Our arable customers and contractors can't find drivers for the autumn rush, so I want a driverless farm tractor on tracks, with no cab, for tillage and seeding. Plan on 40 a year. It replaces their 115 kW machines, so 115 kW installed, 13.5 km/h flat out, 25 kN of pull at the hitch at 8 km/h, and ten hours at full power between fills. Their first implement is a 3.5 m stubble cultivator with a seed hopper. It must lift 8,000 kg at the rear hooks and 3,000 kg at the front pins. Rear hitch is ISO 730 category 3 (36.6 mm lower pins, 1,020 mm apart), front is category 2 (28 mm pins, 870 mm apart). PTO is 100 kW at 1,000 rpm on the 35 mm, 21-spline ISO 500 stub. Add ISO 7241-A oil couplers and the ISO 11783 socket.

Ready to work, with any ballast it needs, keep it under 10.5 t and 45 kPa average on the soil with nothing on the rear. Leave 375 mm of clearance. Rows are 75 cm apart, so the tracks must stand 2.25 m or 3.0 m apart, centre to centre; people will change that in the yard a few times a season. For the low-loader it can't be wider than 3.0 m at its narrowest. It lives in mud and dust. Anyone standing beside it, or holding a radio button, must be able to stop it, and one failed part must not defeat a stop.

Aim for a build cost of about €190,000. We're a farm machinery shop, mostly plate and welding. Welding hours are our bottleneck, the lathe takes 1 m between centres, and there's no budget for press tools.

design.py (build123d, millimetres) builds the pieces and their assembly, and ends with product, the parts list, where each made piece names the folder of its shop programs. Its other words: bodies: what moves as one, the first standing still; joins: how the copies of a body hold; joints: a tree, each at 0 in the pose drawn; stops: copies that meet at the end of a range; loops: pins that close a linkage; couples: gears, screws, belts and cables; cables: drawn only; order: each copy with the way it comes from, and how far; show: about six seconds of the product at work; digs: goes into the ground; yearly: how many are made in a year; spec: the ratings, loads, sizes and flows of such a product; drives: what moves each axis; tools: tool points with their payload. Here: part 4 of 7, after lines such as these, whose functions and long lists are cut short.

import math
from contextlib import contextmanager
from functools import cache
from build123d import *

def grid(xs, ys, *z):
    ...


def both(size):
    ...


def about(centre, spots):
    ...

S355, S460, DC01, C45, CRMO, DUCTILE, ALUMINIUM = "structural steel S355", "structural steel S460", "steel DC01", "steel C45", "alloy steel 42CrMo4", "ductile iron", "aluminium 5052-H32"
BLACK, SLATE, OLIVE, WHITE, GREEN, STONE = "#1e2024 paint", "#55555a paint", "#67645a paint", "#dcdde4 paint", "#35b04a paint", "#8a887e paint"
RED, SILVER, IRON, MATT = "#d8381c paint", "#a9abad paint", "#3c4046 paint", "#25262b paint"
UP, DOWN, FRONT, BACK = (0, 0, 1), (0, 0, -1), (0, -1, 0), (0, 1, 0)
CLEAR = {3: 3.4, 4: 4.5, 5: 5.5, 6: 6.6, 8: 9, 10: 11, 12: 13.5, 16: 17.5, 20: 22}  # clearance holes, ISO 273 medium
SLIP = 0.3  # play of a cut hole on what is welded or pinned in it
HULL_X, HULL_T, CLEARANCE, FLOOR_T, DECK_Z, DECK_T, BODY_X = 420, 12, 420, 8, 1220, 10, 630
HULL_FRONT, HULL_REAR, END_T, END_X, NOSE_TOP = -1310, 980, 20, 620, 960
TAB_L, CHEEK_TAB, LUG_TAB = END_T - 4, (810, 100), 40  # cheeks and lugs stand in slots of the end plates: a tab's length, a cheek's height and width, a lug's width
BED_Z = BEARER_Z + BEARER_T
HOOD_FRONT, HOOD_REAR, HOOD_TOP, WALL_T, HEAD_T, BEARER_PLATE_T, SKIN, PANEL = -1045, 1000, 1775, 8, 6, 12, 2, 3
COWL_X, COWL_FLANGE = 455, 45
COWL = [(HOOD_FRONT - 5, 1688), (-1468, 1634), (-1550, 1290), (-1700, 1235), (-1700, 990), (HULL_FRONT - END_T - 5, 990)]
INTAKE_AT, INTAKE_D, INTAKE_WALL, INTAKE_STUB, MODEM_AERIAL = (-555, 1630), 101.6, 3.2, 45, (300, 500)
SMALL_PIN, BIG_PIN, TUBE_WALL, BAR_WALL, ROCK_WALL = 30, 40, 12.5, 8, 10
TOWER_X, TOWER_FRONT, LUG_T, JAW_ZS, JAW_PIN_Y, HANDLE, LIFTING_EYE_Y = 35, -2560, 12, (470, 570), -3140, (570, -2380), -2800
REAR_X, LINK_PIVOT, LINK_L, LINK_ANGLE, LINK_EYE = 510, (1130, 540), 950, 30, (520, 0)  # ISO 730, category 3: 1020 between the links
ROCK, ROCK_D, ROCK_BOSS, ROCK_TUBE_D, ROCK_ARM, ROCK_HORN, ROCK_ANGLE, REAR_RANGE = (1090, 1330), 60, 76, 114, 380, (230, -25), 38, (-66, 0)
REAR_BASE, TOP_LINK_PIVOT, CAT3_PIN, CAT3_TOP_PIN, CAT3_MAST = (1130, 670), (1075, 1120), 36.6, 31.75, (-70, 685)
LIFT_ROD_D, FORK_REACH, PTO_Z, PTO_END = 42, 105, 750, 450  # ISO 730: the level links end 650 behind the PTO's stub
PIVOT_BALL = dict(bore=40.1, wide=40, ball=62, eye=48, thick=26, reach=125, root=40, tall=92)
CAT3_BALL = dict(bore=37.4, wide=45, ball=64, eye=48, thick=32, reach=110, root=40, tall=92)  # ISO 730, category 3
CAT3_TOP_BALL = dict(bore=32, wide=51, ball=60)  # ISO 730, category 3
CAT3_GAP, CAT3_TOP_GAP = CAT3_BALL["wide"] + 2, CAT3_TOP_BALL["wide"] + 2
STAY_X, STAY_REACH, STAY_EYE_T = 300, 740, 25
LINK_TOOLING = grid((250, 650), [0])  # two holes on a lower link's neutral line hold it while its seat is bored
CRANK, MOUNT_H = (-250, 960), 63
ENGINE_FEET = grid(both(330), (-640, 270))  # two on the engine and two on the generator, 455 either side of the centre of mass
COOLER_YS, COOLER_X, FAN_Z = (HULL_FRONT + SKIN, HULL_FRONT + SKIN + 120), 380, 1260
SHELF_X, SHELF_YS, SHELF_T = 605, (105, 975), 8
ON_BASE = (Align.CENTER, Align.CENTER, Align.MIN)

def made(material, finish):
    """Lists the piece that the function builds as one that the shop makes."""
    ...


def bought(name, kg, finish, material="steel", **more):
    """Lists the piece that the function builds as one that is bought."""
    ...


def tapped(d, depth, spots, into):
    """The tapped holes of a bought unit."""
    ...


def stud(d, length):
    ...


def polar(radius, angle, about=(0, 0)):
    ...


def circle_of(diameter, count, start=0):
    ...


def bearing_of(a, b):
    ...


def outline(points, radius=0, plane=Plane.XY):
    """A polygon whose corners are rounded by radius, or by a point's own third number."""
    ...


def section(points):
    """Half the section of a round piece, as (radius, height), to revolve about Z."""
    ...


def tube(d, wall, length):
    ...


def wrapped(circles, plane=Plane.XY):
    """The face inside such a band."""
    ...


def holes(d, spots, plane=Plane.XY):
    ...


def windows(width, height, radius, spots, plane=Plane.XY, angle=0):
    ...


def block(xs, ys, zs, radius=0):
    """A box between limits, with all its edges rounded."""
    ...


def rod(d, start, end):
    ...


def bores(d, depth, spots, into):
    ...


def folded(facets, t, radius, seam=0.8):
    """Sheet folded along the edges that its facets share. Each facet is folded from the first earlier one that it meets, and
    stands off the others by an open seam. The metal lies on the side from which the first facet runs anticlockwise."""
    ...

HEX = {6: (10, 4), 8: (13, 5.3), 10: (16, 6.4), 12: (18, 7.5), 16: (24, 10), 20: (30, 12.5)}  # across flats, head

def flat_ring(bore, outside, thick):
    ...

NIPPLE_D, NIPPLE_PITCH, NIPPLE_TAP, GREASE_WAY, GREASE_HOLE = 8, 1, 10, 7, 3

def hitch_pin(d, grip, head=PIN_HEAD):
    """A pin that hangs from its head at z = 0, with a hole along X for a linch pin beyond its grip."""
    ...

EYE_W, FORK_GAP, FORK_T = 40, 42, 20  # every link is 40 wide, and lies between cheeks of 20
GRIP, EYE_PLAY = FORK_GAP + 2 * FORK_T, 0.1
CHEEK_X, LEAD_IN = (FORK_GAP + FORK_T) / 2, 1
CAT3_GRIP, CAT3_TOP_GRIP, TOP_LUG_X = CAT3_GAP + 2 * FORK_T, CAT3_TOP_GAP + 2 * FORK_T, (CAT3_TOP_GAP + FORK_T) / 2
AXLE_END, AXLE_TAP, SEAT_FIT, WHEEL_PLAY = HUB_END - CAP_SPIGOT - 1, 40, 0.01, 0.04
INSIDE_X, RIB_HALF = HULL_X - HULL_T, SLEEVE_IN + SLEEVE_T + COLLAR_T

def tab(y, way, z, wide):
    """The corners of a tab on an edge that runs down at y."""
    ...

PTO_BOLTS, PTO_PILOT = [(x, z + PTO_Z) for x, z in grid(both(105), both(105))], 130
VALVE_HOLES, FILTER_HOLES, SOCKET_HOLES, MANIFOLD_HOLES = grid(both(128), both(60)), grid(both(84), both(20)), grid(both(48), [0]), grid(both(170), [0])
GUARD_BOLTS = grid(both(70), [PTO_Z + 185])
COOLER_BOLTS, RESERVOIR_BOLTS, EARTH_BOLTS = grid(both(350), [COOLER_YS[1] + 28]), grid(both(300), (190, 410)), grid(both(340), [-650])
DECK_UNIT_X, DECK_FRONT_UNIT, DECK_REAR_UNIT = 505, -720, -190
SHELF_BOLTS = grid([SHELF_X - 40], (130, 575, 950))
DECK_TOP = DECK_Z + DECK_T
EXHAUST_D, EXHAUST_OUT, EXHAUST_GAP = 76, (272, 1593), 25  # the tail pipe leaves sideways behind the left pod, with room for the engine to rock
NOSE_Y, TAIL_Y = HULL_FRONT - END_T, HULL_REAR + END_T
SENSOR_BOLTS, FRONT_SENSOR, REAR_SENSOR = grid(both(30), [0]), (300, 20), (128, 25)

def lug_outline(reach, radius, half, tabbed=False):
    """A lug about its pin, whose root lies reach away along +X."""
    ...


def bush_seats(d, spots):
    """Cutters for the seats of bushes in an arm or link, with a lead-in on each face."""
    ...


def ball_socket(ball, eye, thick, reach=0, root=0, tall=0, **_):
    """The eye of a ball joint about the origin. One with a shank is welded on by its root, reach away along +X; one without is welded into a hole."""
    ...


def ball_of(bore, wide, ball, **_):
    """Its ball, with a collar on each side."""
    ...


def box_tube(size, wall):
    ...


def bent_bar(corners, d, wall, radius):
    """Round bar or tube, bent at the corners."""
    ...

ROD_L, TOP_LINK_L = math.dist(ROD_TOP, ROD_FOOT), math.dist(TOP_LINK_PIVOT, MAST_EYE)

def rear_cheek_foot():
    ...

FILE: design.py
@made(S355, BLACK)
def make_inner_rear_cheek():
    with BuildPart() as plate:
        with BuildSketch():
            add(outline([*rear_cheek_foot(), (TAIL_Y + 100, 900, 100), (TAIL_Y + 100, 1120, 40), (TAIL_Y, 1200), *tab(TAIL_Y, -1, *CHEEK_TAB)]))
            add(holes(BIG_PIN, [LINK_PIVOT, REAR_BASE]), mode=Mode.SUBTRACT)
        extrude(amount=FORK_T / 2, both=True)
    return plate.part


@made(S355, BLACK)
def make_outer_rear_cheek():
    y, z = ROCK
    with BuildPart() as plate:
        with BuildSketch():
            add(outline([*rear_cheek_foot(), (y + 70, z - 120, 100), (y + 70, z + 70, 65), (TAIL_Y + 12, z + 70, 65), (TAIL_Y + 12, DECK_Z - 10), (TAIL_Y, DECK_Z - 22), *tab(TAIL_Y, -1, *CHEEK_TAB)]))
            add([holes(BIG_PIN, [LINK_PIVOT, REAR_BASE]), holes(ROCK_D + EYE_PLAY, [ROCK])], mode=Mode.SUBTRACT)
        extrude(amount=FORK_T / 2, both=True)
    return plate.part


@made(S355, BLACK)
def make_top_link_lug():
    with BuildPart() as plate:
        extrude(lug_outline(TOP_LINK_PIVOT[0] - TAIL_Y, 42, 85, True), FORK_T / 2, both=True)
        Cylinder((CAT3_TOP_PIN + SLIP) / 2, FORK_T, mode=Mode.SUBTRACT)
    return plate.part


@made(S355, BLACK)
def make_lift_arm():
    with BuildPart() as arm:
        with BuildSketch():
            add(wrapped([(0, 0, ROCK_BOSS), (*ROCK_HORN, 46), (ROCK_ARM, 0, 46), (ROCK_HORN[0], 20, 50)]))
            add(holes(8, about(REAR_SENSOR, SENSOR_BOLTS)), mode=Mode.SUBTRACT)
        extrude(amount=EYE_W / 2, both=True)
        add(bush_seats(ROCK_D, [(0, 0)]) + bush_seats(BIG_PIN, [ROCK_HORN, (ROCK_ARM, 0)]), mode=Mode.SUBTRACT)
        add(bores(NIPPLE_D, NIPPLE_TAP, [(0, ROCK_BOSS, 0)], FRONT) + bores(GREASE_WAY, ROCK_BOSS, [(0, 0, 0)], BACK), mode=Mode.SUBTRACT)
    return arm.part


@made(S355, BLACK)
def make_rock_tube():
    with BuildPart() as part:
        revolve(tube(ROCK_TUBE_D, ROCK_WALL, 2 * REAR_X - EYE_W), Axis.Z)
    return part.part


ROCK_GRIP = 2 * REAR_X + GRIP


@made(C45, "oiled steel")
def make_rockshaft():
    """Bright bar, h9; a cap and a screw at each end keep it in the cheeks."""
    with BuildPart() as shaft:
        Cylinder(ROCK_D / 2, ROCK_GRIP)
        chamfer(shaft.edges().filter_by(GeomType.CIRCLE), 2 * LEAD_IN)
        for s in (1, -1):
            add(rod(16, (0, 0, s * ROCK_GRIP / 2), (0, 0, s * (ROCK_GRIP / 2 - AXLE_TAP))), mode=Mode.SUBTRACT)
    return shaft.part


@made(S355, BLACK)
def make_rockshaft_cap():
    return flat_ring(CLEAR[16], 100, LUG_T)


@made(S355, BLACK)
def make_lower_link():
    """Along X from its pivot. A ball end is welded on at each end, so that it swings 125 each way on its stabiliser and twists with the implement."""
    half = [(PIVOT_BALL["reach"], 52), (LINK_EYE[0], 70, 900), (LINK_L - CAT3_BALL["reach"], 52)]
    with BuildPart() as link:
        with BuildSketch():
            add(outline(half + [(x, -y, *r) for x, y, *r in half[::-1]]))
            add([holes(20, [(STAY_REACH, 0)]), holes(CLEAR[6], LINK_TOOLING)], mode=Mode.SUBTRACT)
        extrude(amount=EYE_W / 2, both=True)
        add(bush_seats(BIG_PIN, [LINK_EYE]), mode=Mode.SUBTRACT)
    return link.part


PIVOT_JOINT, REAR_JOINT = "forged weld-on ball end for a 40 mm pin, 40 wide", "forged weld-on lower link ball end ISO 730, category 3, 37.4 x 45"


@bought(PIVOT_JOINT, 2.8, BLACK)
def make_pivot_socket():
    return ball_socket(**PIVOT_BALL)


@bought(PIVOT_JOINT, 0.45, "zinc steel")
def make_pivot_ball():
    return ball_of(**PIVOT_BALL)


@bought(REAR_JOINT, 2.9, BLACK)
def make_rear_socket():
    return ball_socket(**CAT3_BALL)


@bought(REAR_JOINT, 0.6, "zinc steel")
def make_rear_ball():
    return ball_of(**CAT3_BALL)


@bought("levelling lift rod, category 3, turnbuckle with lock and 60 of adjustment each way, swivel fork above, fork with lockable float below", 19, BLACK)
def make_lift_rod():
    """Along X from its upper pin, at mid length. Its turnbuckle moves the link's ball about 110 up or down: to 160 at the lowest, or 1125 at the highest.
    Knuckle, threads and float are drawn as one with it"""
    with BuildPart() as part:
        for eye, way in ((0, 1), (ROD_L, -1)):
            extrude(wrapped([(eye, 0, 42), (eye + way * (FORK_REACH + 12), 0, 24)]), GRIP / 2, both=True)
            add(block((eye - way * 42, eye + way * FORK_REACH), both(42), both(FORK_GAP / 2)), mode=Mode.SUBTRACT)
        add([rod(LIFT_ROD_D, (FORK_REACH + 5, 0, 0), (ROD_L - FORK_REACH - 5, 0, 0)), rod(48, (170, 0, -30), (170, 0, 30)), rod(60, (290, 0, 0), (ROD_L - 230, 0, 0))])
        add(rod(16, (ROD_L / 2, 0, -90), (ROD_L / 2, 0, 90)))
        extrude(holes(BIG_PIN + SLIP, [(0, 0), (ROD_L, 0)]), GRIP, both=True, mode=Mode.SUBTRACT)
    return part.part


@bought("top link ISO 730, category 3, turnbuckle with ball ends 32 x 51", 19, BLACK)
def make_top_link():
    with BuildPart() as link:
        extrude(holes(76, [(0, 0), (TOP_LINK_L, 0)]), EYE_W / 2 - 1, both=True)
        add([ball_of(**CAT3_TOP_BALL).translate((x, 0, 0)) for x in (0, TOP_LINK_L)])
        add([rod(36, (20, 0, 0), (TOP_LINK_L - 20, 0, 0)), rod(58, (200, 0, 0), (TOP_LINK_L - 200, 0, 0)), rod(16, (TOP_LINK_L / 2, 0, -110), (TOP_LINK_L / 2, 0, 110))])
        extrude(holes(CAT3_TOP_BALL["bore"], [(0, 0), (TOP_LINK_L, 0)]), EYE_W, both=True, mode=Mode.SUBTRACT)
    return link.part


@bought("lower link pin ISO 730, category 3", 0.95, "zinc steel")
def make_rear_hitch_pin():
    return hitch_pin(CAT3_PIN, CAT3_GRIP)


@bought("top link pin ISO 730, category 3", 0.7, "zinc steel")
def make_rear_top_pin():
    return hitch_pin(CAT3_TOP_PIN, CAT3_TOP_GRIP)


@made(S355, BLACK)
def make_stay_lug():
    with BuildPart() as plate:
        extrude(lug_outline(LINK_PIVOT[0] - TAIL_Y, 38, 85, True), FORK_T / 2, both=True)
        Cylinder((SMALL_PIN + SLIP) / 2, FORK_T, mode=Mode.SUBTRACT)
    return plate.part


@bought("telescopic lower link stabiliser with cranked ball eyes and locking pin", 6.5, BLACK)
def make_stabiliser():
    """Drawn like the lower link that it braces sideways; its front eye lies on the link's own pivot line."""
    front, rear = Vector(0, 0, STAY_X - REAR_X), Vector(STAY_REACH, 0, -(EYE_W + STAY_EYE_T) / 2)
    start, end = front + (62, 0, 0), rear - (50, 0, 4)
    with BuildPart() as stay:
        extrude(wrapped([(0, 0, 32), (62, 0, 20)], Plane.XY.offset(front.Z)), EYE_W / 2, both=True)
        extrude(wrapped([(rear.X - 50, 0, 20), (rear.X, 0, 30)], Plane.XY.offset(rear.Z)), STAY_EYE_T / 2, both=True)
        add([rod(30, start, end), rod(45, start + (end - start) * 0.25, start + (end - start) * 0.6)])
        add([rod(SMALL_PIN + EYE_PLAY, front - (0, 0, EYE_W), front + (0, 0, EYE_W)), rod(20.5, rear - (0, 0, EYE_W), rear + (0, 0, EYE_W))], mode=Mode.SUBTRACT)
    return stay.part


@bought("inclination sensor, CAN, 12 V 1 W", 0.2, "black plastic", "PBT-GF30")
def make_angle_sensor():
    with BuildPart() as sensor:
        add(footed(both(20), both(18), 16, SENSOR_BOLTS, 8, 3))
    return sensor.part


GUARD_X, GUARD_Z, GUARD_L = 150, PTO_Z + 150, PTO_END + 20


@made(DC01, "#e0b010 paint")
def make_pto_guard():
    """The master shield of ISO 500."""
    roof = [(-GUARD_X, TAIL_Y, GUARD_Z), (GUARD_X, TAIL_Y, GUARD_Z), (GUARD_X, TAIL_Y + GUARD_L, GUARD_Z), (-GUARD_X, TAIL_Y + GUARD_L, GUARD_Z)]
    walls = [[roof[a], roof[b], (*roof[b][:2], PTO_Z - 40), (*roof[a][:2], PTO_Z - 40)] for a, b in ((1, 2), (3, 0))]
    with BuildPart() as guard:
        add(folded([roof, *walls, [roof[0], roof[1], (GUARD_X, TAIL_Y, GUARD_Z + 60), (-GUARD_X, TAIL_Y, GUARD_Z + 60)]], PANEL, PANEL))
        add(bores(CLEAR[10], PANEL, [(x, TAIL_Y, z) for x, z in GUARD_BOLTS], BACK), mode=Mode.SUBTRACT)
    return guard.part


# ---------------------------------------------------------------- The cultivator that the tractor carries, drawn about its lower hitch pins

CULTIVATOR = "mounted stubble cultivator 3.5 m with seed hopper"
FRONT_GANG, GANG_YS, GANG_Z, GANG_X, GANG, GANG_WALL = (210, 1240), (760, 1460), 160, 1690, 100, 8
GANG_TOP, RAIL_X, RAIL_YS, RAIL_H, SIDE_X, SIDE_T, SIDE_TOP = GANG_Z + GANG / 2, 380, (150, 1520), 120, 1120, 60, 380
TINE_PITCH, TINE_T, HOLDER_W, CLAMP_T = 592, 36, 60, 14
DISC_D, DISC_XS, DISC_NOTCHES, DISC_SHAFT = 510, range(-1590, 1531, 260), 10, 35
DISC_AXLE = Plane((0, 190, -310), z_dir=(*polar(1, 18), 0.15))  # about the middle of the disc bar
PACKER_R, PACKER, PACKER_X, PACKER_SHAFT, PACKER_PLATE, PACKER_TUBE = 280, (2230, -10), 1625, 60, (1635, 15), (1890, 190, 80)
HOPPER_Y, HOPPER_ZS, HOPPER_WALL, METER_X, METER_YS, METER_Z, PLATFORM_Z = 850, (1420, 1520, 1840), 6, 205, (640, 1050), 920, 990


def gang_room(y=0, z=0):
    """The room that a cross bar takes."""
    return Solid.extrude(windows(GANG, GANG, 2 * GANG_WALL, [(y, z)], Plane.YZ.offset(-GANG_X)).face(), (2 * GANG_X, 0, 0))


def gang_bar(half):
    with BuildPart() as bar:
        extrude(box_tube((GANG, GANG), GANG_WALL), half, both=True)
        for end in both(half - GANG_WALL / 2):
            extrude(windows(GANG - 2, GANG - 2, 2 * GANG_WALL, [(0, 0)], Plane.XY.offset(end)), GANG_WALL / 2, both=True)
        add(rod(GANG_WALL, (0, 0, -half), (0, 0, half)), mode=Mode.SUBTRACT)
    return bar.part


def bolt_heads(spots, way, d=16):
    """The heads of an implement's own bolts, which are drawn with the piece that they hold"""
    return [Solid.extrude(Face(Wire.make_polygon([Plane(p, z_dir=way).from_local_coords(polar(HEX[d][0] / math.sqrt(3), 60 * k)) for k in range(6)])), Vector(way) * HEX[d][1]) for p in spots]


@bought(CULTIVATOR, 74, RED, prop=True)
def make_cultivator_front_bar():
    """Two pairs of plates on it take the lower hitch pins."""
    eye = (-FRONT_GANG[0], -GANG_Z)
    with BuildPart() as bar:
        with BuildSketch(*[Plane.XY.offset(x + k) for x in both(REAR_X) for k in both((CAT3_GAP + FORK_T) / 2)]):
            add(wrapped([(*eye, 50), (0, 0, 88)]))
            add([windows(GANG - GANG_WALL, GANG - GANG_WALL, 1.5 * GANG_WALL, [(0, 0)]), holes(CAT3_PIN + 0.4, [eye])], mode=Mode.SUBTRACT)
        extrude(amount=FORK_T / 2, both=True)
        add(gang_bar(FRONT_GANG[1]))
    return bar.part


@bought(CULTIVATOR, 73, RED, prop=True)
def make_cultivator_bar():
    return gang_bar(GANG_X)


@bought(CULTIVATOR, 33, RED, prop=True)
def make_cultivator_rail():
    """Lies lengthwise across the three bars."""
    with BuildPart() as rail:
        extrude(box_tube((GANG, RAIL_H), GANG_WALL), (RAIL_YS[1] - RAIL_YS[0]) / 2, both=True)
    return rail.part


@bought(CULTIVATOR, 34, RED, prop=True)
def make_cultivator_side():
    """Two plates under a top flange, drawn in (y, z). The post at their tail takes the spindle that sets the roller."""
    front, rear = RAIL_YS
    with BuildPart() as side:
        with BuildSketch():
            add(outline([(front, GANG_TOP), (rear + 10, GANG_TOP), (rear + 70, 280, 20), (rear + 70, 360, 20), (rear - 40, SIDE_TOP, 30), (rear - 90, 500, 30), (rear - 170, 500, 30), (rear - 230, SIDE_TOP, 40), (620, SIDE_TOP, 60), (front, 290, 20)]))
            add([windows(220, 70, 34, grid((560, 1140), [285])), holes(26, grid([rear - 130], (300, 350, 400)))], mode=Mode.SUBTRACT)
        extrude(amount=SIDE_T / 2, both=True)
        add(block((front, rear + 70), (GANG_TOP + 10, 500), both(SIDE_T / 2 - 10)), mode=Mode.SUBTRACT)
        add(block((620, rear - 240), (SIDE_TOP - 12, SIDE_TOP - 2), both(SIDE_T / 2 - 5)))
    return side.part


@bought(CULTIVATOR, 9, RED, prop=True)
def make_cultivator_box():
    """The folded housing over a wing's joint, which stands on the middle bar."""
    with BuildPart() as box:
        extrude(outline([(-70, 0), (300, 0), (300, 150, 30), (200, 230, 40), (-70, 230, 40)], 0, Plane.YZ), 145, both=True)
        extrude(outline([(-65, -1), (295, -1), (295, 147, 26), (198, 225, 35), (-65, 225, 35)], 0, Plane.YZ), 140, both=True, mode=Mode.SUBTRACT)
        add(block(both(145), both(GANG / 2), (0, 6)))
        add(bolt_heads(grid(both(80), [40], 230), UP, 20))
    return box.part


def flat_stay(start, end, wide, thick):
    """A flat bar on edge between two points."""
    way = Vector(end) - Vector(start)
    return Solid.extrude(Face(Wire.make_rect(thick, wide, Plane(start, x_dir=way.cross(Vector(BACK if abs(way.Z) > abs(way.Y) else UP)), z_dir=way))), way)


@bought(CULTIVATOR, 62, RED, prop=True)
def make_cultivator_headstock():
    """An A-frame on the rails, with two stays behind it."""
    head, seat = (CAT3_MAST[0] + 150, CAT3_MAST[1] - 50), GANG_TOP + RAIL_H
    with BuildPart() as frame:
        add(rod(110, (-110, *head), (110, *head)))
        for s in (1, -1):
            extrude(wrapped([(*CAT3_MAST, 48), (*head, 70)], Plane.YZ.offset(s * TOP_LUG_X)), FORK_T / 2, both=True)
            for y, wide, along in ((240, 100, 0), (600, 60, 20)):
                add([flat_stay((s * RAIL_X, y, seat + 5), (s * 80, head[0] + along, head[1]), wide, 22), block((s * RAIL_X - 48, s * RAIL_X + 48), (y - 75, y + 75), (seat, seat + 15))])
        add([rod(CAT3_TOP_PIN + 0.25, (-100, *CAT3_MAST), (100, *CAT3_MAST)), block(both(GANG_X), RAIL_YS, (0, seat))], mode=Mode.SUBTRACT)
    return frame.part


@bought(CULTIVATOR, 34, RED, prop=True)
def make_hopper_stand():
    """Four legs under the metering unit, and two posts under the platform."""
    seat, top = GANG_TOP + RAIL_H, METER_Z - 20
    with BuildPart() as stand:
        add(block(both(METER_X), (720, METER_YS[1]), (top, METER_Z)))
        for s in (1, -1):
            add(block((s * RAIL_X - 40, s * RAIL_X + 40), (710, RAIL_YS[1]), (seat, seat + 10)))
            add([flat_stay((s * RAIL_X, y, seat + 5), (s * (METER_X - 35), y, top + 5), 50, 50) for y in (760, 1000)])
            add(block((s * RAIL_X - 25, s * RAIL_X + 25), (1455, 1505), (seat, PLATFORM_Z - 80)))
        add(block(both(RAIL_X + 25), (1455, 1505), (PLATFORM_Z - 90, PLATFORM_Z - 40)))
        add(block(both(GANG_X), RAIL_YS, (0, seat)), mode=Mode.SUBTRACT)
    return stand.part


@bought(CULTIVATOR, 24, RED, prop=True)
def make_metering_unit():
    """The seed roller's trough between two side plates, with its fan and motor."""
    (front, rear), top = METER_YS, HOPPER_ZS[0]
    with BuildPart() as unit:
        extrude(outline([(front + 130, METER_Z), (rear, METER_Z), (rear, top), (front + 10, top), (front + 10, 1080, 150)], 0, Plane.YZ), METER_X - 8, both=True)
        for x in both(METER_X - 4):
            extrude(outline([(front + 60, METER_Z), (rear, METER_Z), (rear, top), (front, top), (front, 1060, 60)], 0, Plane.YZ.offset(x)), 4, both=True)
        add([block((METER_X - 1, METER_X + 70), (760, 960), (METER_Z + 30, 1130), 12), rod(110, (METER_X - 1, 800, 1270), (METER_X + 35, 800, 1270)), rod(16, (-METER_X - 70, 720, 1180), (1 - METER_X, 720, 1180))])
    return unit.part


@bought(CULTIVATOR, 16, RED, prop=True)
def make_platform():
    with BuildPart() as platform:
        add(block((-300, 510), (1030, 1580), (PLATFORM_Z - 40, PLATFORM_Z)))
        add(block(both(METER_X), METER_YS, (METER_Z, PLATFORM_Z)), mode=Mode.SUBTRACT)
        extrude(windows(60, 300, 20, grid(range(-220, 431, 90), [1290]), Plane.XY.offset(PLATFORM_Z)), -40, mode=Mode.SUBTRACT)
    return platform.part


def bar_clamp(wide):
    """Two shells that are bolted round a cross bar, about its middle."""
    half = GANG / 2 + CLAMP_T
    with BuildPart() as clamp:
        extrude(windows(2 * half, 2 * half, 24, [(0, 0)], Plane.YZ), wide / 2, both=True)
        add(block(both(wide / 2), (half - 5, half + 36), both(CLAMP_T)))
        add(bolt_heads([(0, half + 20, CLAMP_T)], UP) + bolt_heads([(0, half + 20, -CLAMP_T)], DOWN))
    return clamp.part


TINE = [(-150, 45, 25), (-64, 45), (-64, -110, 60), (30, -360, 250), (-90, -590), (-200, -612), (-55, -380, 200), (-150, -130, 120)]


@bought(CULTIVATOR, 6, RED, prop=True)
def make_tine_holder():
    """Its cheeks hold the tine by a pivot bolt and a shear bolt."""
    with BuildPart() as holder:
        add(bar_clamp(HOLDER_W))
        for s in (1, -1):
            extrude(outline([(-135, 35, 20), (-40, 35), (-40, -110, 20), (-135, -110, 20)], 0, Plane.YZ.offset(s * (HOLDER_W + TINE_T) / 4)), (HOLDER_W - TINE_T) / 4, both=True)
            add(bolt_heads([(s * HOLDER_W / 2, -105, z) for z in (0, -78)], (s, 0, 0), 12))
        add(gang_room(), mode=Mode.SUBTRACT)
    return holder.part


@bought(CULTIVATOR, 17, "#4a4440 paint", prop=True)
def make_cultivator_tine():
    with BuildPart() as tine:
        extrude(outline(TINE, 0, Plane.YZ), TINE_T / 2, both=True)
    return tine.part


@bought(CULTIVATOR, 5, "#a39c92 paint", prop=True)
def make_tine_share():
    """A chisel point with a wing on each side, worn bright."""
    toe = TINE[5]
    with BuildPart() as share:
        extrude(outline([toe, (-300, -640), (-305, -632), (-205, -580), (-150, -505), (-136, -510)], 0, Plane.YZ), 32, both=True)
        with BuildSketch(Plane(origin=(0, *toe), x_dir=(1, 0, 0), z_dir=(0, *polar(1, 90 + bearing_of(toe, TINE[4]))))):
            Polygon((0, -30), (175, 160), (140, 190), (0, 90), (-140, 190), (-175, 160), align=None)
        extrude(amount=10)
        add(make_cultivator_tine(), mode=Mode.SUBTRACT)
    return share.part


@bought(CULTIVATOR, 9, "#3d3a38 paint", prop=True)
def make_disc_arm():
    """Trails from its clamp, and ends in the disc's sealed bearing."""
    hub = DISC_AXLE.origin
    with BuildPart() as arm:
        add(bar_clamp(40))
        extrude(outline([(-40, -55), (45, -55), (hub.Y + 25, -170, 90), (hub.Y + 30, hub.Z), (hub.Y - 30, hub.Z), (hub.Y - 40, -200, 60)], 0, Plane.YZ), 12, both=True)
        add(DISC_AXLE.location * Solid.make_cylinder(48, 70, Plane.XY.offset(-30)))
        add([gang_room(), DISC_AXLE.location * Solid.make_cylinder(DISC_SHAFT / 2 + 0.05, 70, Plane.XY.offset(-30))], mode=Mode.SUBTRACT)
    return arm.part


@bought(CULTIVATOR, 2, IRON, prop=True)
def make_disc_shaft():
    """Turns in the hub of its arm, between its flange and its nut."""
    r = DISC_SHAFT / 2
    with BuildPart() as shaft:
        revolve(section([(0, -40), (26, -40), (26, -30.1), (r, -30.1), (r, 40.1), (70, 40.1), (70, 48), (0, 48)]), Axis.Z)
    return shaft.part


@bought(CULTIVATOR, 11, "#3d3a38 paint", prop=True)
def make_cultivator_disc():
    """A notched, dished disc, bolted to the flange of its shaft."""
    edge = DISC_D / 2
    with BuildPart() as disc:
        revolve(section([(0, 48), (70, 48), (160, 63, 400), (edge, 100), (edge - 12, 101), (160, 69, 400), (70, 54), (0, 54)]), Axis.Z)
        add(bores(70, 60, [(*p, 50) for p in circle_of(DISC_D + 10, DISC_NOTCHES)], UP), mode=Mode.SUBTRACT)
        add(bolt_heads([(*p, 54) for p in circle_of(98, 4)], UP, 12))
    return disc.part


@bought(CULTIVATOR, 11, RED, prop=True)
def make_roller_arm():
    """Swings between the plates of a side, and carries the roller's frame; its spindle sets the depth. Drawn in (y, z)"""
    (y, z, size), pivot, post = PACKER_TUBE, (RAIL_YS[1] + 25, 310), (RAIL_YS[1] - 130, 462)
    with BuildPart() as arm:
        with BuildSketch():
            add(wrapped([(*pivot, 38), (y, z, 78)]))
            add(windows(size, size, 2 * GANG_WALL, [(y, z)]), mode=Mode.SUBTRACT)
        extrude(amount=SIDE_T / 2 - 10, both=True)
        add([rod(26, (*post, 0), (y - 30, z + 62, 0)), rod(50, (*post, 10 - SIDE_T / 2), (*post, SIDE_T / 2 - 10))])
    return arm.part


@bought(CULTIVATOR, 78, RED, prop=True)
def make_roller_frame():
    """A cross tube with a plate at each end, and a scraper in each of the roller's grooves but the two in line with the arms"""
    (y, z, size), (inside, t) = PACKER_TUBE, PACKER_PLATE
    with BuildPart() as frame:
        extrude(windows(size, size, 2 * GANG_WALL, [(y, z)], Plane.YZ), inside, both=True)
        for x in both(inside + t / 2):
            extrude(wrapped([(y, z, 62), (*PACKER, 95)], Plane.YZ.offset(x)), t / 2, both=True)
        for x in [x for x in range(125 - PACKER_X, PACKER_X, 125) if abs(abs(x) - SIDE_X) > SIDE_T]:
            extrude(outline([(y + 10, z - 35), (y + 35, z - 10), (PACKER[0] - 186, PACKER[1] + 100), (PACKER[0] - 200, PACKER[1] + 70)], 0, Plane.YZ.offset(x)), 4, both=True)
        add(rod(PACKER_SHAFT + 10, (-GANG_X, *PACKER), (GANG_X, *PACKER)), mode=Mode.SUBTRACT)
    return frame.part


@bought(CULTIVATOR, 4, IRON, "cast iron", prop=True)
def make_roller_bearing():
    """A square flanged bearing unit"""
    with BuildPart() as unit:
        extrude(windows(130, 130, 18, [(0, 0)]), 16)
        revolve(section([(0, 0), (52, 0), (48, 44, 6), (0, 44)]), Axis.Z)
        add(bolt_heads(grid(both(49), both(49), 16), UP, 12))
        add(rod(PACKER_SHAFT + 0.1, (0, 0, 0), (0, 0, 44)), mode=Mode.SUBTRACT)
    return unit.part


@bought(CULTIVATOR, 150, "#2b2b2d paint", prop=True)
def make_cultivator_roller():
    """A drum with V rings, fast on its axle."""
    ridges = [p for z in range(-PACKER_X, PACKER_X, 125) for p in ((200, z + 25), (PACKER_R, z + 55), (PACKER_R, z + 70), (200, z + 100))]
    end = [(200, PACKER_X), (185, PACKER_X), (185, PACKER_X - 40), (60, PACKER_X - 20), (PACKER_SHAFT / 2, PACKER_X - 20)]
    with BuildPart() as roller:
        revolve(section([*[(x, -z) for x, z in end[::-1]], *ridges, *end]), Axis.Z)
    return roller.part


@bought(CULTIVATOR, 75, "steel", prop=True)
def make_packer_axle():
    """Runs through the roller and both bearings, and has a collar outside each."""
    r, collar = PACKER_SHAFT / 2, sum(PACKER_PLATE) + 44.1
    end = [(r, collar), (r + 10, collar), (r + 10, collar + 16), (0, collar + 16)]
    with BuildPart() as axle:
        revolve(section([*[(x, -z) for x, z in end[::-1]], *end]), Axis.Z)
    return axle.part


@bought(CULTIVATOR, 6, BLACK, prop=True)
def make_cultivator_bumper():
    with BuildPart() as bumper:
        add([block((0, 165), both(85), both(72), 25), block((85, 115), (20, 60), (-330, -40))])
    return bumper.part


@bought(CULTIVATOR, 20, "#efe9dc plastic", "HDPE", prop=True)
def make_hopper():
    low, waist, top = HOPPER_ZS
    with BuildPart() as hopper:
        loft([windows(410, 400, 30, [(0, 0)], Plane.XY.offset(low)), windows(650, 580, 50, [(0, 0)], Plane.XY.offset(waist))])
        extrude(windows(650, 580, 50, [(0, 0)], Plane.XY.offset(waist)), top - waist)
        loft([windows(650, 580, 50, [(0, 0)], Plane.XY.offset(top)), windows(520, 470, 50, [(0, 0)], Plane.XY.offset(top + 45))])
        room = [windows(wide - 2 * HOPPER_WALL, deep - 2 * HOPPER_WALL, 40, [(0, 0)], Plane.XY.offset(z)) for wide, deep, z in ((390, 380, low), (640, 570, waist), (640, 570, top), (420, 400, top + 45 - HOPPER_WALL))]
        loft(room, ruled=True, mode=Mode.SUBTRACT)
        add(rod(360, (0, 0, top), (0, 0, top + 45)), mode=Mode.SUBTRACT)
    return hopper.part


@bought(CULTIVATOR, 2, "black plastic", "PP", prop=True)
def make_hopper_lid():
    with BuildPart() as lid:
        revolve(section([(0, 0), (225, 0), (225, 45, 12), (190, 62), (0, 62)]), Axis.Z)
        add([block((x - 60, x + 60), both(45), (40, 108), 25) for x in both(130)])
    return lid.part

@bought(CULTIVATOR, 18, "#4b4d52 paint", prop=True)
def make_hand_rail():
    with BuildPart() as rail:
        add(bent_bar([(325, 1060, 8), (355, 1100, 950), (425, 1500, 950), (480, 1545, 8)], 32, 0, 70))
        add([block((x - 30, x + 30), (y - 30, y + 30), (0, 14)) for x, y in ((325, 1060), (480, 1545), (-270, 1545))])
        add([rod(30, (-270, 1545, 8), (-270, 1505, 860)), rod(22, (336, 1075, 330), (461, 1530, 330)), rod(22, (346, 1088, 660), (442, 1514, 660))])
        add([rod(22, (-270, 1530, 330), (461, 1530, 330)).translate((0, 0, 30)), rod(22, (-270, 1507, 820), (432, 1506, 820))])
    return rail.part


# ---------------------------------------------------------------- Engine, generator, cooling, hydraulics and PTO

ENGINE = "diesel engine 4.1 l, four cylinders, 115 kW at 2300 rpm, with 12 V starter and 200 A alternator"
SAE3_D, SAE3_PILOT, SAE3_PCD = 451, 409.6, 428.6  # SAE J617, housing 3
BELL_HOLES = [(x, 0, z) for x, z in circle_of(SAE3_PCD, 12, 15)]
PUMP_AT = (255, -600, 90)
PUMP_HOLES = [(PUMP_AT[0], PUMP_AT[1], PUMP_AT[2] + z) for z in both(73)]  # SAE J744, pad B
FOOT_Z, FOOT_PLATE, TURBO = BED_Z + MOUNT_H - CRANK[1], 16, (235, -330, 410)
AIR_BORE, CHARGE_BORE, HOSE_WALL, CHARGE_X, CHARGE_ZS, CHARGE_NECK = 100, 65, 5, 385, (1565, 1470), 60  # 18 m/s in the intake and 30 in the hot charge hose, at full power
CLEANER_AT, CLEANER_D, CLEANER_ZS, CLEANER_SPIGOT, INTAKE_Z, INTAKE_BEND = (-305, -610), 230, (1410, 1790), 150, 1570, -830
INLET_RISER, HOT_END, COLD_RISER, COLD_BEND = (TURBO[0], -850), (345, -780, 1500), (-165, -850), (-CHARGE_X, -1000)


def toward(start, goal, length, z):
    """The point so far from start on the way to goal, both seen from above, at the height z."""
    return (*polar(length, bearing_of(start, goal), start), z)


# The elbows on the turbo's inlet, on its outlet and on the inlet manifold, by their bores
ELBOWS = [(AIR_BORE, [(TURBO[0], -720, CRANK[1] + TURBO[2]), (*INLET_RISER, CRANK[1] + TURBO[2]), (*INLET_RISER, INTAKE_Z), toward(INLET_RISER, CLEANER_AT, 100, INTAKE_Z)]),
          (CHARGE_BORE, [(TURBO[0], -710, 1400), (HOT_END[0], -710, HOT_END[2]), HOT_END]),
          (CHARGE_BORE, [(*COLD_RISER, 1360), (*COLD_RISER, CHARGE_ZS[1]), toward(COLD_RISER, COLD_BEND, 80, CHARGE_ZS[1])])]


def feet_at(y):
    """A pair of feet, each a plate and a web."""
    parts = []
    for x in {x for x, _ in ENGINE_FEET}:
        plate = block((x / 3, x * 1.1), (y - 38, y + 38), (FOOT_Z, FOOT_Z + FOOT_PLATE)).cut(*bores(CLEAR[12], FOOT_PLATE, [(x, y, FOOT_Z)], UP))
        parts += [plate, block((x / 3, x * 0.6), (y - 30, y + 30), (FOOT_Z + 1, -60))]
    return parts


@bought(ENGINE, 345, "#5b6068 paint", "cast iron", threads=tapped(10, 24, BELL_HOLES, FRONT) + tapped(12, 26, PUMP_HOLES, FRONT))
def make_engine_block():
    """Drawn about the middle of its flywheel housing's face."""
    with BuildPart() as engine:
        add([block(both(150), (-700, -110), (-125, 335), 15), block(both(118), (-660, -170), (-245, -100), 25), block(both(135), (-690, -130), (320, 455), 12), block(both(95), (-670, -150), (440, 535), 30)])
        add([rod(SAE3_D, (0, -125, 0), (0, 0, 0)), block((100, 316), (-690, PUMP_AT[1]), (-5, 185))])
        add(feet_at(ENGINE_FEET[0][1]))
        add([rod(70, (160, -640, 385), (160, -180, 385)), rod(150, Vector(TURBO) - (0, 60, 0), TURBO), rod(140, Vector(TURBO) - (0, 160, 0), Vector(TURBO) - (0, 100, 0)), rod(70, Vector(TURBO) - (0, 120, 0), TURBO)])  # manifold and turbo
        add([bent_bar([Vector(p) - (0, *CRANK) for p in corners], d, 0, 0.65 * d) for d, corners in ELBOWS])
        add([block((-205, -120), (-640, -180), (350, 430), 25), rod(150, (-215, -700, 200), (-215, -530, 200)), rod(115, (-195, -380, 20), (-195, -120, 20)), rod(95, (-185, -470, 30), (-185, -470, 200))])  # inlet, alternator, starter, filter
        add([rod(SAE3_PILOT, (0, -100, 0), (0, 0, 0)), rod(85.1, (0, -700, 0), (0, 0, 0)), rod(101.6, PUMP_AT, Vector(PUMP_AT) - (0, 12, 0))], mode=Mode.SUBTRACT)
        add(bores(10, 24, BELL_HOLES, FRONT) + bores(12, 26, PUMP_HOLES, FRONT), mode=Mode.SUBTRACT)
    return engine.part


@bought(ENGINE, 65, "ground steel")
def make_crankshaft():
    with BuildPart() as shaft:
        add([rod(85, (0, -710, 0), (0, -60, 0)), rod(370, (0, -99.9, 0), (0, -40, 0)), rod(170, (0, -745, 0), (0, -700.1, 0))])
        add(rod(60, (0, -80, 0), (0, -40, 0)), mode=Mode.SUBTRACT)
    return shaft.part


@bought("captive rubber mount 80 x 63 with rebound stop, 250 kg, M12 stud and socket", 1.1, "black rubber", "rubber", threads=stud(12, 12) + tapped(12, 18, [(0, 0, MOUNT_H)], DOWN))
def make_engine_mount():
    with BuildPart() as mount:
        revolve(section([(0, -12), (6, -12), (6, 0), (40, 0), (40, 5), (32, 9), (32, 24), (40, 24), (40, MOUNT_H, 8), (6, MOUNT_H), (6, MOUNT_H - 18), (0, MOUNT_H - 18)]), Axis.Z)
    return mount.part


GENERATOR = "liquid-cooled permanent-magnet generator 700 V 120 kW, SAE 3, with rear feet and resolver"
GENERATOR_L, PAD_Z = 320, 215
PAD_HOLES = grid(both(110), (90, 250), PAD_Z)


@bought(GENERATOR, 125, SILVER, "aluminium", threads=tapped(10, 20, PAD_HOLES, DOWN))
def make_generator_stator():
    with BuildPart() as stator:
        add([rod(SAE3_D, (0, 0, 0), (0, FOOT_PLATE, 0)), rod(SAE3_PILOT - 0.1, (0, -6, 0), (0, 1, 0)), rod(390, (0, 0, 0), (0, GENERATOR_L, 0))])
        add([block(both(135), (72, 280), (100, PAD_Z)), block((-260, -150), (110, 270), (-20, 110), 10), *feet_at(ENGINE_FEET[1][1])])
        add([rod(262, (0, 30, 0), (0, GENERATOR_L - 30, 0)), rod(60.1, (0, -6, 0), (0, GENERATOR_L - 8, 0))], mode=Mode.SUBTRACT)
        add(bores(CLEAR[10], FOOT_PLATE, BELL_HOLES, BACK) + bores(10, 20, PAD_HOLES, DOWN), mode=Mode.SUBTRACT)
    return stator.part


@bought(GENERATOR, 60, "ground steel")
def make_generator_rotor():
    with BuildPart() as rotor:
        add([rod(60, (0, -78, 0), (0, GENERATOR_L - 10, 0)), rod(90, (0, 30.1, 0), (0, GENERATOR_L - 30.1, 0)), rod(260, (0, 50, 0), (0, GENERATOR_L - 50, 0))])
    return rotor.part


@bought("gear pump 37 cm3, SAE B, 85 l/min at 210 bar", 11, IRON, "cast iron")
def make_oil_pump():
    with BuildPart() as pump:
        extrude(wrapped([(0, -73, 16), (0, 0, 60), (0, 73, 16), (0, 0, 60)], Plane.XZ), -14)
        add([rod(101.55, (0, -9, 0), (0, 1, 0)), block(both(55), (5, 160), both(52), 14)])
        add(bores(CLEAR[12], 14, [(0, 0, z) for z in both(73)], BACK), mode=Mode.SUBTRACT)
    return pump.part


CAN_AT, CAN_X, HEAT_PAD_T = (170, 480), 300, 10
SHIELD_Z = PAD_Z + HEAT_PAD_T
CAN_FOOT = SHIELD_Z + SKIN


@bought("particle filter and SCR catalyst in an insulating jacket, with lagged inlet pipe and urea injector, 115 kW", 48, "brushed stainless steel", "stainless steel 304")
def make_exhaust_can():
    """Drawn about the same point as the engine."""
    y, z = CAN_AT
    with BuildPart() as can:
        add([rod(260, (-CAN_X, y, z), (CAN_X, y, z)), *[rod(272, (x - 12, y, z), (x + 12, y, z)) for x in both(150)]])
        add([block(both(135), (70, 270), (CAN_FOOT, CAN_FOOT + 8)), *[block((x - 5, x + 5), (120, 220), (CAN_FOOT + 1, z)) for x in both(70)]])
        add([rod(EXHAUST_D + 10, TURBO, (TURBO[0], y, TURBO[2])), rod(EXHAUST_D + 10, (CAN_X - 1, y, z), (CAN_X + 30, y, z))])
        add(bores(CLEAR[10], 30, PAD_HOLES, UP) + [rod(EXHAUST_D, (CAN_X - 50, y, z), (CAN_X + 30, y, z))], mode=Mode.SUBTRACT)
    return can.part


@bought("insulating pad, mica laminate, 270 x 200 x 10", 1.1, "#b9b4a4 plastic", "mica")
def make_heat_pad():
    with BuildPart() as pad:
        add(block(both(135), (72, 272), (PAD_Z, SHIELD_Z)))
        add(bores(CLEAR[10], HEAT_PAD_T, PAD_HOLES, UP), mode=Mode.SUBTRACT)
    return pad.part


@made("stainless steel 304", "brushed stainless steel")
def make_heat_shield():
    """Drawn in (y, z) about the same point as the engine. It keeps the can's heat from generator, battery, cables and urea tank, and is open to the fan's air."""
    (y, z), (right, left) = CAN_AT, both(CAN_X + 20)
    front, back, low, top = y - 140, y + 142, SHIELD_Z + SKIN, z + 148
    wall = [(back, low, right), (back, top, right), (back, top, left), (back, low, left)]
    wings = [[a, b, (front, *b[1:]), (front, *a[1:])] for a, b in (wall[1:3], (wall[3], wall[0]), wall[:2])]
    with BuildPart() as shield:
        add(folded([wall, *wings], SKIN, SKIN))
        add(bores(CLEAR[10], SKIN, [(b, SHIELD_Z, a) for a, b, _ in PAD_HOLES], BACK), mode=Mode.SUBTRACT)
    return shield.part


TAIL_R, EXHAUST_WALL = 145, 3
CAN_Y, CAN_Z = CRANK[0] + CAN_AT[0], CRANK[1] + CAN_AT[1]
TAIL_PATH = [(CAN_X - 50, CAN_Y, CAN_Z), (466, CAN_Y, CAN_Z), (500, EXHAUST_OUT[0] - 47, EXHAUST_OUT[1] + 7), (BODY_X + 22, EXHAUST_OUT[0] + 8, EXHAUST_OUT[1] - 1)]


@made("stainless steel 304", "brushed stainless steel")
def make_tail_pipe():
    """Its mouth points outward, away from the lamps, and falls a little so that rain runs off"""
    with BuildPart() as pipe:
        add(bent_bar(TAIL_PATH, EXHAUST_D, EXHAUST_WALL, TAIL_R))
    return pipe.part


FAN_HOLES = grid(both(320), [COOLER_YS[1]], FAN_Z - 320) + grid(both(320), [COOLER_YS[1]], FAN_Z + 320)
BAFFLE_HOLES = [(x, COOLER_YS[0], z) for x, z in grid(both(345), (1000, 1570))]
OIL_PORT, OIL_NECK = (360, 945), 15


@bought("cooler pack for engine, charge air, electrics and hydraulic oil (20 kW at 45 K, with thermostatic and pressure bypass), with header tanks and coolant pump 12 V 150 W, 48 l/min at 0.9 bar", 72, "#8d9094 paint", "aluminium",
        threads=tapped(8, 20, FAN_HOLES, FRONT) + tapped(8, 20, BAFFLE_HOLES, BACK))
def make_cooler():
    front, rear = COOLER_YS
    with BuildPart() as cooler:
        add(block(both(COOLER_X), COOLER_YS, (FAN_Z - 345, FAN_Z + 345), 6))
        add([block(both(305), COOLER_YS, (FAN_Z + z - 5, FAN_Z + z + 5)) for z in range(-294, 295, 14)], mode=Mode.SUBTRACT)  # the fins between the tubes are left out
        for s, z in zip((1, -1), CHARGE_ZS):  # the charge air's end tanks, and the necks for air and oil
            add([block((s * 345, s * (CHARGE_X + 40)), COOLER_YS, (1420, FAN_Z + 345), 6), *bores(CHARGE_BORE, CHARGE_NECK, [(s * CHARGE_X, rear, z)], BACK), *bores(28, OIL_NECK, [(s * OIL_PORT[0], rear, OIL_PORT[1])], BACK)])
        for x, y in COOLER_BOLTS:
            add([block((x - 28, x + 28), (front + 10, rear - 10), (BED_Z, FAN_Z - 300)), block((x - 28, x + 28), (front + 10, y + 20), (BED_Z, BED_Z + 10))])
        add(bores(8, 20, FAN_HOLES, FRONT) + bores(8, 20, BAFFLE_HOLES, BACK) + bores(CLEAR[12], 10, [(*p, BED_Z) for p in COOLER_BOLTS], UP), mode=Mode.SUBTRACT)
    return cooler.part


@made(DC01, BLACK)
def make_cooler_baffle():
    """Closes the cowl round the cooler, so that the fan's hot air cannot come round to the core again"""
    (y0, z0), (y1, z1) = COWL[:2]
    top, low = round(z0 + (z1 - z0) * (HULL_FRONT - y0) / (y1 - y0)) - 1, FAN_Z - 345
    half = [(INSIDE_X - 3, low, 5), (INSIDE_X - 3, DECK_Z + 1), (COWL_X - 1, DECK_Z + 1), (COWL_X - 1, top)]
    with BuildPart() as plate:
        with BuildSketch():
            add(outline(half + [(-x, *rest) for x, *rest in half[::-1]]))
            add([windows(620, 610, 10, [(0, FAN_Z)]), holes(CLEAR[8], [(x, z) for x, _, z in BAFFLE_HOLES])], mode=Mode.SUBTRACT)
        extrude(amount=SKIN)
    return plate.part


MANIFOLD_PITCH, MANIFOLD_H, MAIN_D, BRANCH_D = 60, 67, 34, 22  # hoses of 25 and 16 bore


@bought("coolant manifold with one 25 mm spigot, four of 16 mm with balancing orifices, and a bleed screw", 1.4, SILVER, "aluminium")
def make_coolant_manifold():
    with BuildPart() as manifold:
        add(footed(both(150), both(22), 45, MANIFOLD_HOLES, 8, 4))
        add([rod(BRANCH_D if k else MAIN_D, (k * MANIFOLD_PITCH, 0, 40), (k * MANIFOLD_PITCH, 0, MANIFOLD_H)) for k in range(-2, 3)])
    return manifold.part


FAN = "fan motor 700 V 3 kW, 2400 rpm, with its driver, shroud, guard and 600 mm wheel"


@bought(FAN, 14, "black plastic", "PA6-GF30")
def make_fan_shroud():
    """Along Z from the cooler's face."""
    with BuildPart() as shroud:
        extrude(windows(680, 680, 15, [(0, 0)]), 5)
        Cylinder(312, 100, align=ON_BASE)
        Cylinder(305, 100, align=ON_BASE, mode=Mode.SUBTRACT)
        add([block(both(308), both(10), (88, 100)), block(both(10), both(308), (88, 100)), rod(170, (0, 0, 66), (0, 0, 120))])
        for r in range(96, 300, 13):
            revolve(tube(2 * r + 3, 3, 3).translate((0, 0, 96)), Axis.Z)
        add([rod(30.1, (0, 0, 66), (0, 0, 110)), *bores(CLEAR[8], 5, grid(both(320), both(320), 0), UP)], mode=Mode.SUBTRACT)
    return shroud.part


@bought(FAN, 4, "#c9c6bb plastic", "PA6-GF30")
def make_fan_wheel():
    with BuildPart() as wheel:
        add([rod(180, (0, 0, 12), (0, 0, 65.9)), rod(30, (0, 0, 60), (0, 0, 109.9))])
        add([Rot(0, 0, 360 * k / 7) * Pos(0, 0, 39) * Rot(25, 0, 0) * block((70, 292), both(48), both(2.5)) for k in range(7)])
    return wheel.part


def footed(xs, ys, high, bolts, d, radius=10):
    """The case of a unit on a base plate, with clearance holes for its screws."""
    plate = block((min(x for x, _ in bolts) - 1.6 * d, max(x for x, _ in bolts) + 1.6 * d), (min(y for _, y in bolts) - 1.6 * d, max(y for _, y in bolts) + 1.6 * d), (0, BASE_T))
    return plate.fuse(block(xs, ys, (1, high), radius)).cut(*bores(CLEAR[d], BASE_T, [(*p, 0) for p in bolts], UP))


BASE_T, DECK_UNIT_BOLTS = 6, grid(both(45), both(225))


RESERVOIR_H = 407
RESERVOIR_TOPS = grid(both(130), [300], RESERVOIR_H + 20)  # vent and level sender


@bought("hydraulic reservoir 60 l with suction strainer and level sender", 22, BLACK)
def make_oil_reservoir():
    """All oil comes back to it through the cooler and the return filter, through which it is also filled."""
    with BuildPart() as tank:
        add([footed(both(255), (155, 445), RESERVOIR_H, RESERVOIR_BOLTS, 12, 20), *bores(40, 40, RESERVOIR_TOPS, DOWN)])
    return tank.part


PORT_DEEP, FILTER_PORTS = END_T + 5, {"vent": (-52, 10), "out": (-14, 28), "in": (34, 28)}  # place and hose of each port


@bought("spin-on return filter 120 l/min, with filler neck and breather", 3.5, IRON, "aluminium")
def make_return_filter():
    """It hangs outside the tail plate, where a hand reaches its can and its cap; its ports stand through the plate."""
    with BuildPart() as unit:
        add([footed(both(70), both(30), 130, FILTER_HOLES, 10, 4), rod(108, (0, -25, 72), (0, -230, 72))])
        add([rod(46, (0, 0, 100), (0, 50, 170)), rod(60, (0, 50, 170), (0, 65, 191))])
        add([rod(d + 4, (-x, 0, 2), (-x, 0, -PORT_DEEP)) for x, d in FILTER_PORTS.values()])
    return unit.part


CLEANER_IN, CLEANER_OUT = toward(CLEANER_AT, (INTAKE_AT[0], INTAKE_BEND), CLEANER_SPIGOT, INTAKE_AT[1]), toward(CLEANER_AT, INLET_RISER, CLEANER_SPIGOT, INTAKE_Z)


@bought("air cleaner 9 inch with cyclone stage, 100 mm spigots and bracket, 10 m3/min", 7, "black plastic", "PP")
def make_air_cleaner():
    """It stands upright under the opening in the roof, through which its element is drawn out."""
    foot, (low, top) = Vector(-DECK_UNIT_X, DECK_FRONT_UNIT, DECK_TOP), CLEANER_ZS
    on_axis = lambda z: Vector(*CLEANER_AT, z) - foot
    x, y, _ = on_axis(0)
    with BuildPart() as cleaner:
        add([footed(both(50), both(150), 60, DECK_UNIT_BOLTS, 8), block((20, x - 90), (y - 50, y + 30), (50, 330), 10)])
        add([rod(CLEANER_D, on_axis(low), on_axis(top)), rod(CLEANER_D + 12, on_axis(top - 50), on_axis(top - 35))])
        add([rod(AIR_BORE, on_axis(end[2]), Vector(end) - foot) for end in (CLEANER_IN, CLEANER_OUT)])
    return cleaner.part


@bought("insulated urea tank 30 l with heater and dosing pump 12 V 60 W", 7, "#e4e2d8 plastic", "HDPE")
def make_urea_tank():
    with BuildPart() as tank:
        add([footed(both(100), both(200), 410, DECK_UNIT_BOLTS, 8, 25), rod(60, (40, -110, 380), (110, -110, 470))])
    return tank.part


@bought("brake resistor 700 V 30 kW, liquid-cooled, with chopper", 14, SILVER, "aluminium")
def make_brake_resistor():
    with BuildPart() as resistor:
        add([footed(both(75), both(200), 110, DECK_UNIT_BOLTS, 8), *[block((x - 3, x + 3), both(180), (100, 130)) for x in range(-54, 55, 18)]])
    return resistor.part


VALVE_X, VALVE_Z, VALVE_H, PORT_PITCH, TOP_PORT = 110, 85, 110, 46, (70, 105)  # ports lie far enough apart for swivel nuts and a spanner
PORT_XS = [(k - 1.5) * PORT_PITCH for k in range(4)]
VALVE_PORTS = {-PORT_PITCH: (15, 15, 15, 15), 0: (15, 15, 15, 15), PORT_PITCH: (25, 28, 13, 13)}  # the hoses of each row in its back


@bought("cartridge valve manifold 85 l/min with relief valve 210 bar, normally open unloader and pressure filter; normally shut 12 V 2 A valves for two lifts, tilt, two tensioners and four pairs of ISO 7241-A couplers", 30, IRON, "cast iron")
def make_valve_block():
    """Twelve ports stand through the tail plate; the four on top serve the rear lift."""
    with BuildPart() as valves:
        add(footed(both(VALVE_X), both(VALVE_Z), VALVE_H, VALVE_HOLES, 10, 4))
        add(bores(28, 65, grid(PORT_XS, both(32), VALVE_H - 10), UP))
        add([rod(d + 4, (-x, z, 2), (-x, z, -PORT_DEEP)) for z, row in VALVE_PORTS.items() for x, d in zip(PORT_XS, row)])
        add([rod(23, (x, 60, TOP_PORT[0]), (x, TOP_PORT[1], TOP_PORT[0])) for x in PORT_XS])
    return valves.part


@bought("implement socket ISO 11783, nine pins", 0.3, "black plastic", "PA6")
def make_implement_socket():
    with BuildPart() as socket:
        extrude(wrapped([(-48, 0, 12), (0, 0, 36), (48, 0, 12), (0, 0, 36)]), BASE_T)
        Cylinder(30, 45, align=ON_BASE)
        extrude(holes(CLEAR[8], SOCKET_HOLES), BASE_T, mode=Mode.SUBTRACT)
        extrude(holes(46, [(0, 0)], Plane.XY.offset(20)), 25, mode=Mode.SUBTRACT)
    return socket.part


PTO_UNIT = "PTO drive: liquid-cooled motor 700 V 100 kW, 250 N m rated, 370 N m peak, with resolver and oil-bath gearbox 4:1"
PTO_RATIO, PTO_GEAR_D, PTO_GEAR_YS, PTO_ROTOR, PTO_ROTOR_YS = 4, 256, (-95, -35), 190, (-420, -170)
PTO_HOLES, PTO_RISE, PTO_COUPLING, PTO_FLANGE = [(x, 0, z - PTO_Z) for x, z in PTO_BOLTS], 160, (35, 90), 20


def pto_rotor(play):
    """The motor's shaft with its magnets and its pinion, or the room for them. The gears are drawn to their pitch circles"""
    parts = [(45, (PTO_ROTOR_YS[0] - 35, PTO_GEAR_YS[1] + 20)), (PTO_ROTOR + 20 * play, PTO_ROTOR_YS), (PTO_GEAR_D / PTO_RATIO + 20 * play, PTO_GEAR_YS)]
    return [rod(d + play, (0, front - play, PTO_RISE), (0, rear + play, PTO_RISE)) for d, (front, rear) in parts]


@bought(PTO_UNIT, 34, "ground steel")
def make_pto_rotor():
    with BuildPart() as rotor:
        add(pto_rotor(0))
    return rotor.part


@bought(PTO_UNIT, 94, SILVER, "aluminium", threads=tapped(16, 30, PTO_HOLES, FRONT))
def make_pto_drive():
    """Drawn about the point where its shaft meets the tail plate."""
    with BuildPart() as drive:
        extrude(outline([(-135, -135), (135, -135), (160, PTO_RISE + 160, 120), (-160, PTO_RISE + 160, 120)], 25, Plane.XZ), 130)
        add([rod(300, (0, -470, PTO_RISE), (0, -120, PTO_RISE)), rod(PTO_PILOT, (0, -1, 0), (0, END_T + 6, 0)), block((120, 225), (-450, -320), (PTO_RISE - 55, PTO_RISE + 55), 8)])
        add([rod(50.1, (0, -120, 0), (0, END_T + 6, 0)), rod(PTO_GEAR_D + 2, *grid([0], PTO_GEAR_YS, 0)), *bores(16, 30, PTO_HOLES, FRONT), *pto_rotor(0.1)], mode=Mode.SUBTRACT)
    return drive.part


@bought(PTO_UNIT, 14, "ground steel")
def make_pto_gear():
    with BuildPart() as gear:
        add([rod(50, (0, -118, 0), (0, END_T + 10, 0)), rod(PTO_GEAR_D - 0.2, (0, PTO_GEAR_YS[0] + 0.1, 0), (0, PTO_GEAR_YS[1] - 0.1, 0)), rod(PTO_COUPLING[0], (0, 0, 0), (0, PTO_COUPLING[1], 0))])
    return gear.part


PTO_NOSE = "PTO output bearing housing with shaft, taper roller bearings and double lip seal, 1400 N m"


@bought(PTO_NOSE, 24, BLACK, "cast iron")
def make_pto_nose():
    """It is centred on the drive's pilot, and held by the same four bolts."""
    with BuildPart() as nose:
        extrude(windows(260, 260, 25, [(0, 0)], Plane.XZ.offset(-END_T)), -PTO_FLANGE)
        add([rod(150, (0, END_T, 0), (0, END_T + 90, 0)), rod(115, (0, END_T, 0), (0, PTO_END - 125, 0))])
        add([rod(PTO_PILOT + 0.1, (0, END_T, 0), (0, END_T + 7, 0)), rod(50.1, (0, END_T, 0), (0, PTO_END, 0)), rod(70.1, (0, 200, 0), (0, 230, 0))], mode=Mode.SUBTRACT)
        add(bores(CLEAR[16], END_T + PTO_FLANGE, PTO_HOLES, BACK), mode=Mode.SUBTRACT)
    return nose.part


@bought(PTO_NOSE, 5.5, "ground steel")
def make_pto_shaft():
    """ISO 500 type 2, for 100 kW at 1000 rpm: 35 across, a locking groove 25.5 from the end, and 21 splines, whose flanks are drawn straight"""
    with BuildPart() as shaft:
        add([rod(50, (0, END_T + 10, 0), (0, PTO_END - 110, 0)), rod(70, (0, 200.1, 0), (0, 229.9, 0)), rod(40, (0, 200, 0), (0, PTO_END - 74, 0)), rod(31.1, (0, 200, 0), (0, PTO_END - 60, 0))])
        with BuildSketch(Plane.XZ.offset(-PTO_END)):
            Circle(31.1 / 2)
            with PolarLocations(16, 21):
                Rectangle(2.7, 2.4)
        extrude(amount=64)
        with Locations(Plane.XZ.offset(25.5 - PTO_END)):
            Torus(29.4 / 2 + 6.8, 6.8, mode=Mode.SUBTRACT)
        add(rod(PTO_COUPLING[0], (0, 0, 0), (0, PTO_COUPLING[1] + 2, 0)), mode=Mode.SUBTRACT)
    return shaft.part


# ---------------------------------------------------------------- Electrics

INVERTER_XS, INVERTER_Y, INVERTER_BOLTS = (-390, -130, 130, 390), 790, grid(both(95), both(160))
INVERTER_H, JUNCTION_H, JUNCTION_GLANDS, POLE_PITCH = 145, 200, grid((-90, -30, 30, 90), (110, -110)), 26
INVERTER_PLUGS = {"phases": (0, -90), "link": (0, -20), "signal right": (-90, -110), "signal left": (90, -110), "water right": (-70, 40), "water left": (70, 40)}
JUNCTION_AT, JUNCTION_BOLTS = (-130, 340), grid(both(120), both(190))
BATTERY_AT, BATTERY_BOLTS = (-440, 345), grid(both(60), both(205))
BOX_AT, BOX_X, BOX_Y, BOX_H = (300, 345), 200, 195, 120
COMPUTER_AT, CONTROLLER_AT, SAFETY_AT, BOARD_AT = (100, 90), (-95, 90), (-95, -90), (100, -95)
MODULE_BOLTS, BOARD_SIZE, BOARD_T, STANDOFF_H = grid(both(70), both(62)), (170, 120), 1.6, 10
BOARD_HOLES, BOARD_ROWS = grid((-80, -13, 80), both(55)), dict(zip(("contactors", "valves", "left brake", "right brake"), range(33, -40, -24)))
BOARD_PLUGS = {"12 V in": (-60, 54), "channel A": (-34, -54), "channel B": (8, -54), "torque off": (42, 54), "engine run": (58, 54)} | {name: (78, y - 3) for name, y in BOARD_ROWS.items()}
# Finder 50.12 force-guided relay: its case, its two rows of pins, and each pin's place along and across from A1. 11-14 and 21-22 are the guided pair
RELAY_CASE, RELAY_OVERHANG, RELAY_ROW_PITCH = (29, 12.4, 25), 2.5, 7.5
RELAY_PINS = {pin: (along, row * RELAY_ROW_PITCH) for along, pair in {0: ("A1", "A2"), 15: ("12", "22"), 20: ("11", "21"), 25: ("14", "24")}.items() for row, pin in enumerate(pair)}
LID_BOLTS, BOX_WAYS, GASKET_T, GASKET_GAP = grid(both(120), both(BOX_Y), BOX_H - 16), [(-BOX_X, y, 47) for y in (-90, 0, 90)] + [(BOX_X, COMPUTER_AT[1], 47)], 6, 4
ENTRY_D, ENTRY_HOLES = 63, [(0, 0), *circle_of(26, 6), *circle_of(45, 6, 30)]
SHELF_WAY, SHELF_WAYS = (200, 56, 20), [(0, 580), (-260, 580), (260, 580)]


MODULE_SPOTS = [p for at in (COMPUTER_AT, CONTROLLER_AT, SAFETY_AT) for p in about(at, MODULE_BOLTS)]
SHELF_UNIT_BOLTS = {"Inverter": [p for x in INVERTER_XS for p in about((x, INVERTER_Y), INVERTER_BOLTS)], "Junction box": about(JUNCTION_AT, JUNCTION_BOLTS), "Battery": about(BATTERY_AT, BATTERY_BOLTS)}


@made(S355, BLACK)
def make_shelf():
    with BuildPart() as plate:
        with BuildSketch():
            add(outline([(-SHELF_X, SHELF_YS[0]), (SHELF_X, SHELF_YS[0]), (SHELF_X, SHELF_YS[1]), (-SHELF_X, SHELF_YS[1])], 15))
            add([holes(8, sum(SHELF_UNIT_BOLTS.values(), [])), holes(5, about(BOX_AT, MODULE_SPOTS)), windows(*SHELF_WAY, SHELF_WAYS)], mode=Mode.SUBTRACT)
            add(holes(CLEAR[8], [(s * x, y) for s in (1, -1) for x, y in SHELF_BOLTS]), mode=Mode.SUBTRACT)
        extrude(amount=SHELF_T)
    return plate.part


@bought("liquid-cooled inverter 700 V, 200 A rated, 350 A peak, CAN, safe torque off, IP67, for air of 85 C", 14, SILVER, "aluminium")
def make_inverter():
    with BuildPart() as inverter:
        add(footed(both(115), both(140), 115, INVERTER_BOLTS, 8))
        for name, at in INVERTER_PLUGS.items():
            poles = {"phases": 3, "link": 2}.get(name, 1)
            extrude(windows(poles * POLE_PITCH + 8, 34, 16, [at], Plane.XY.offset(INVERTER_H)), -35)
    return inverter.part


@bought("700 V distribution box: two contactors 250 A, fuses, precharge, insulation monitor", 16, "#d9772a paint", "aluminium")
def make_junction_box():
    with BuildPart() as box:
        add(footed(both(140), both(170), 170, JUNCTION_BOLTS, 8))
        extrude(windows(2 * POLE_PITCH, 34, 12, JUNCTION_GLANDS, Plane.XY.offset(JUNCTION_H)), -35)
    return box.part
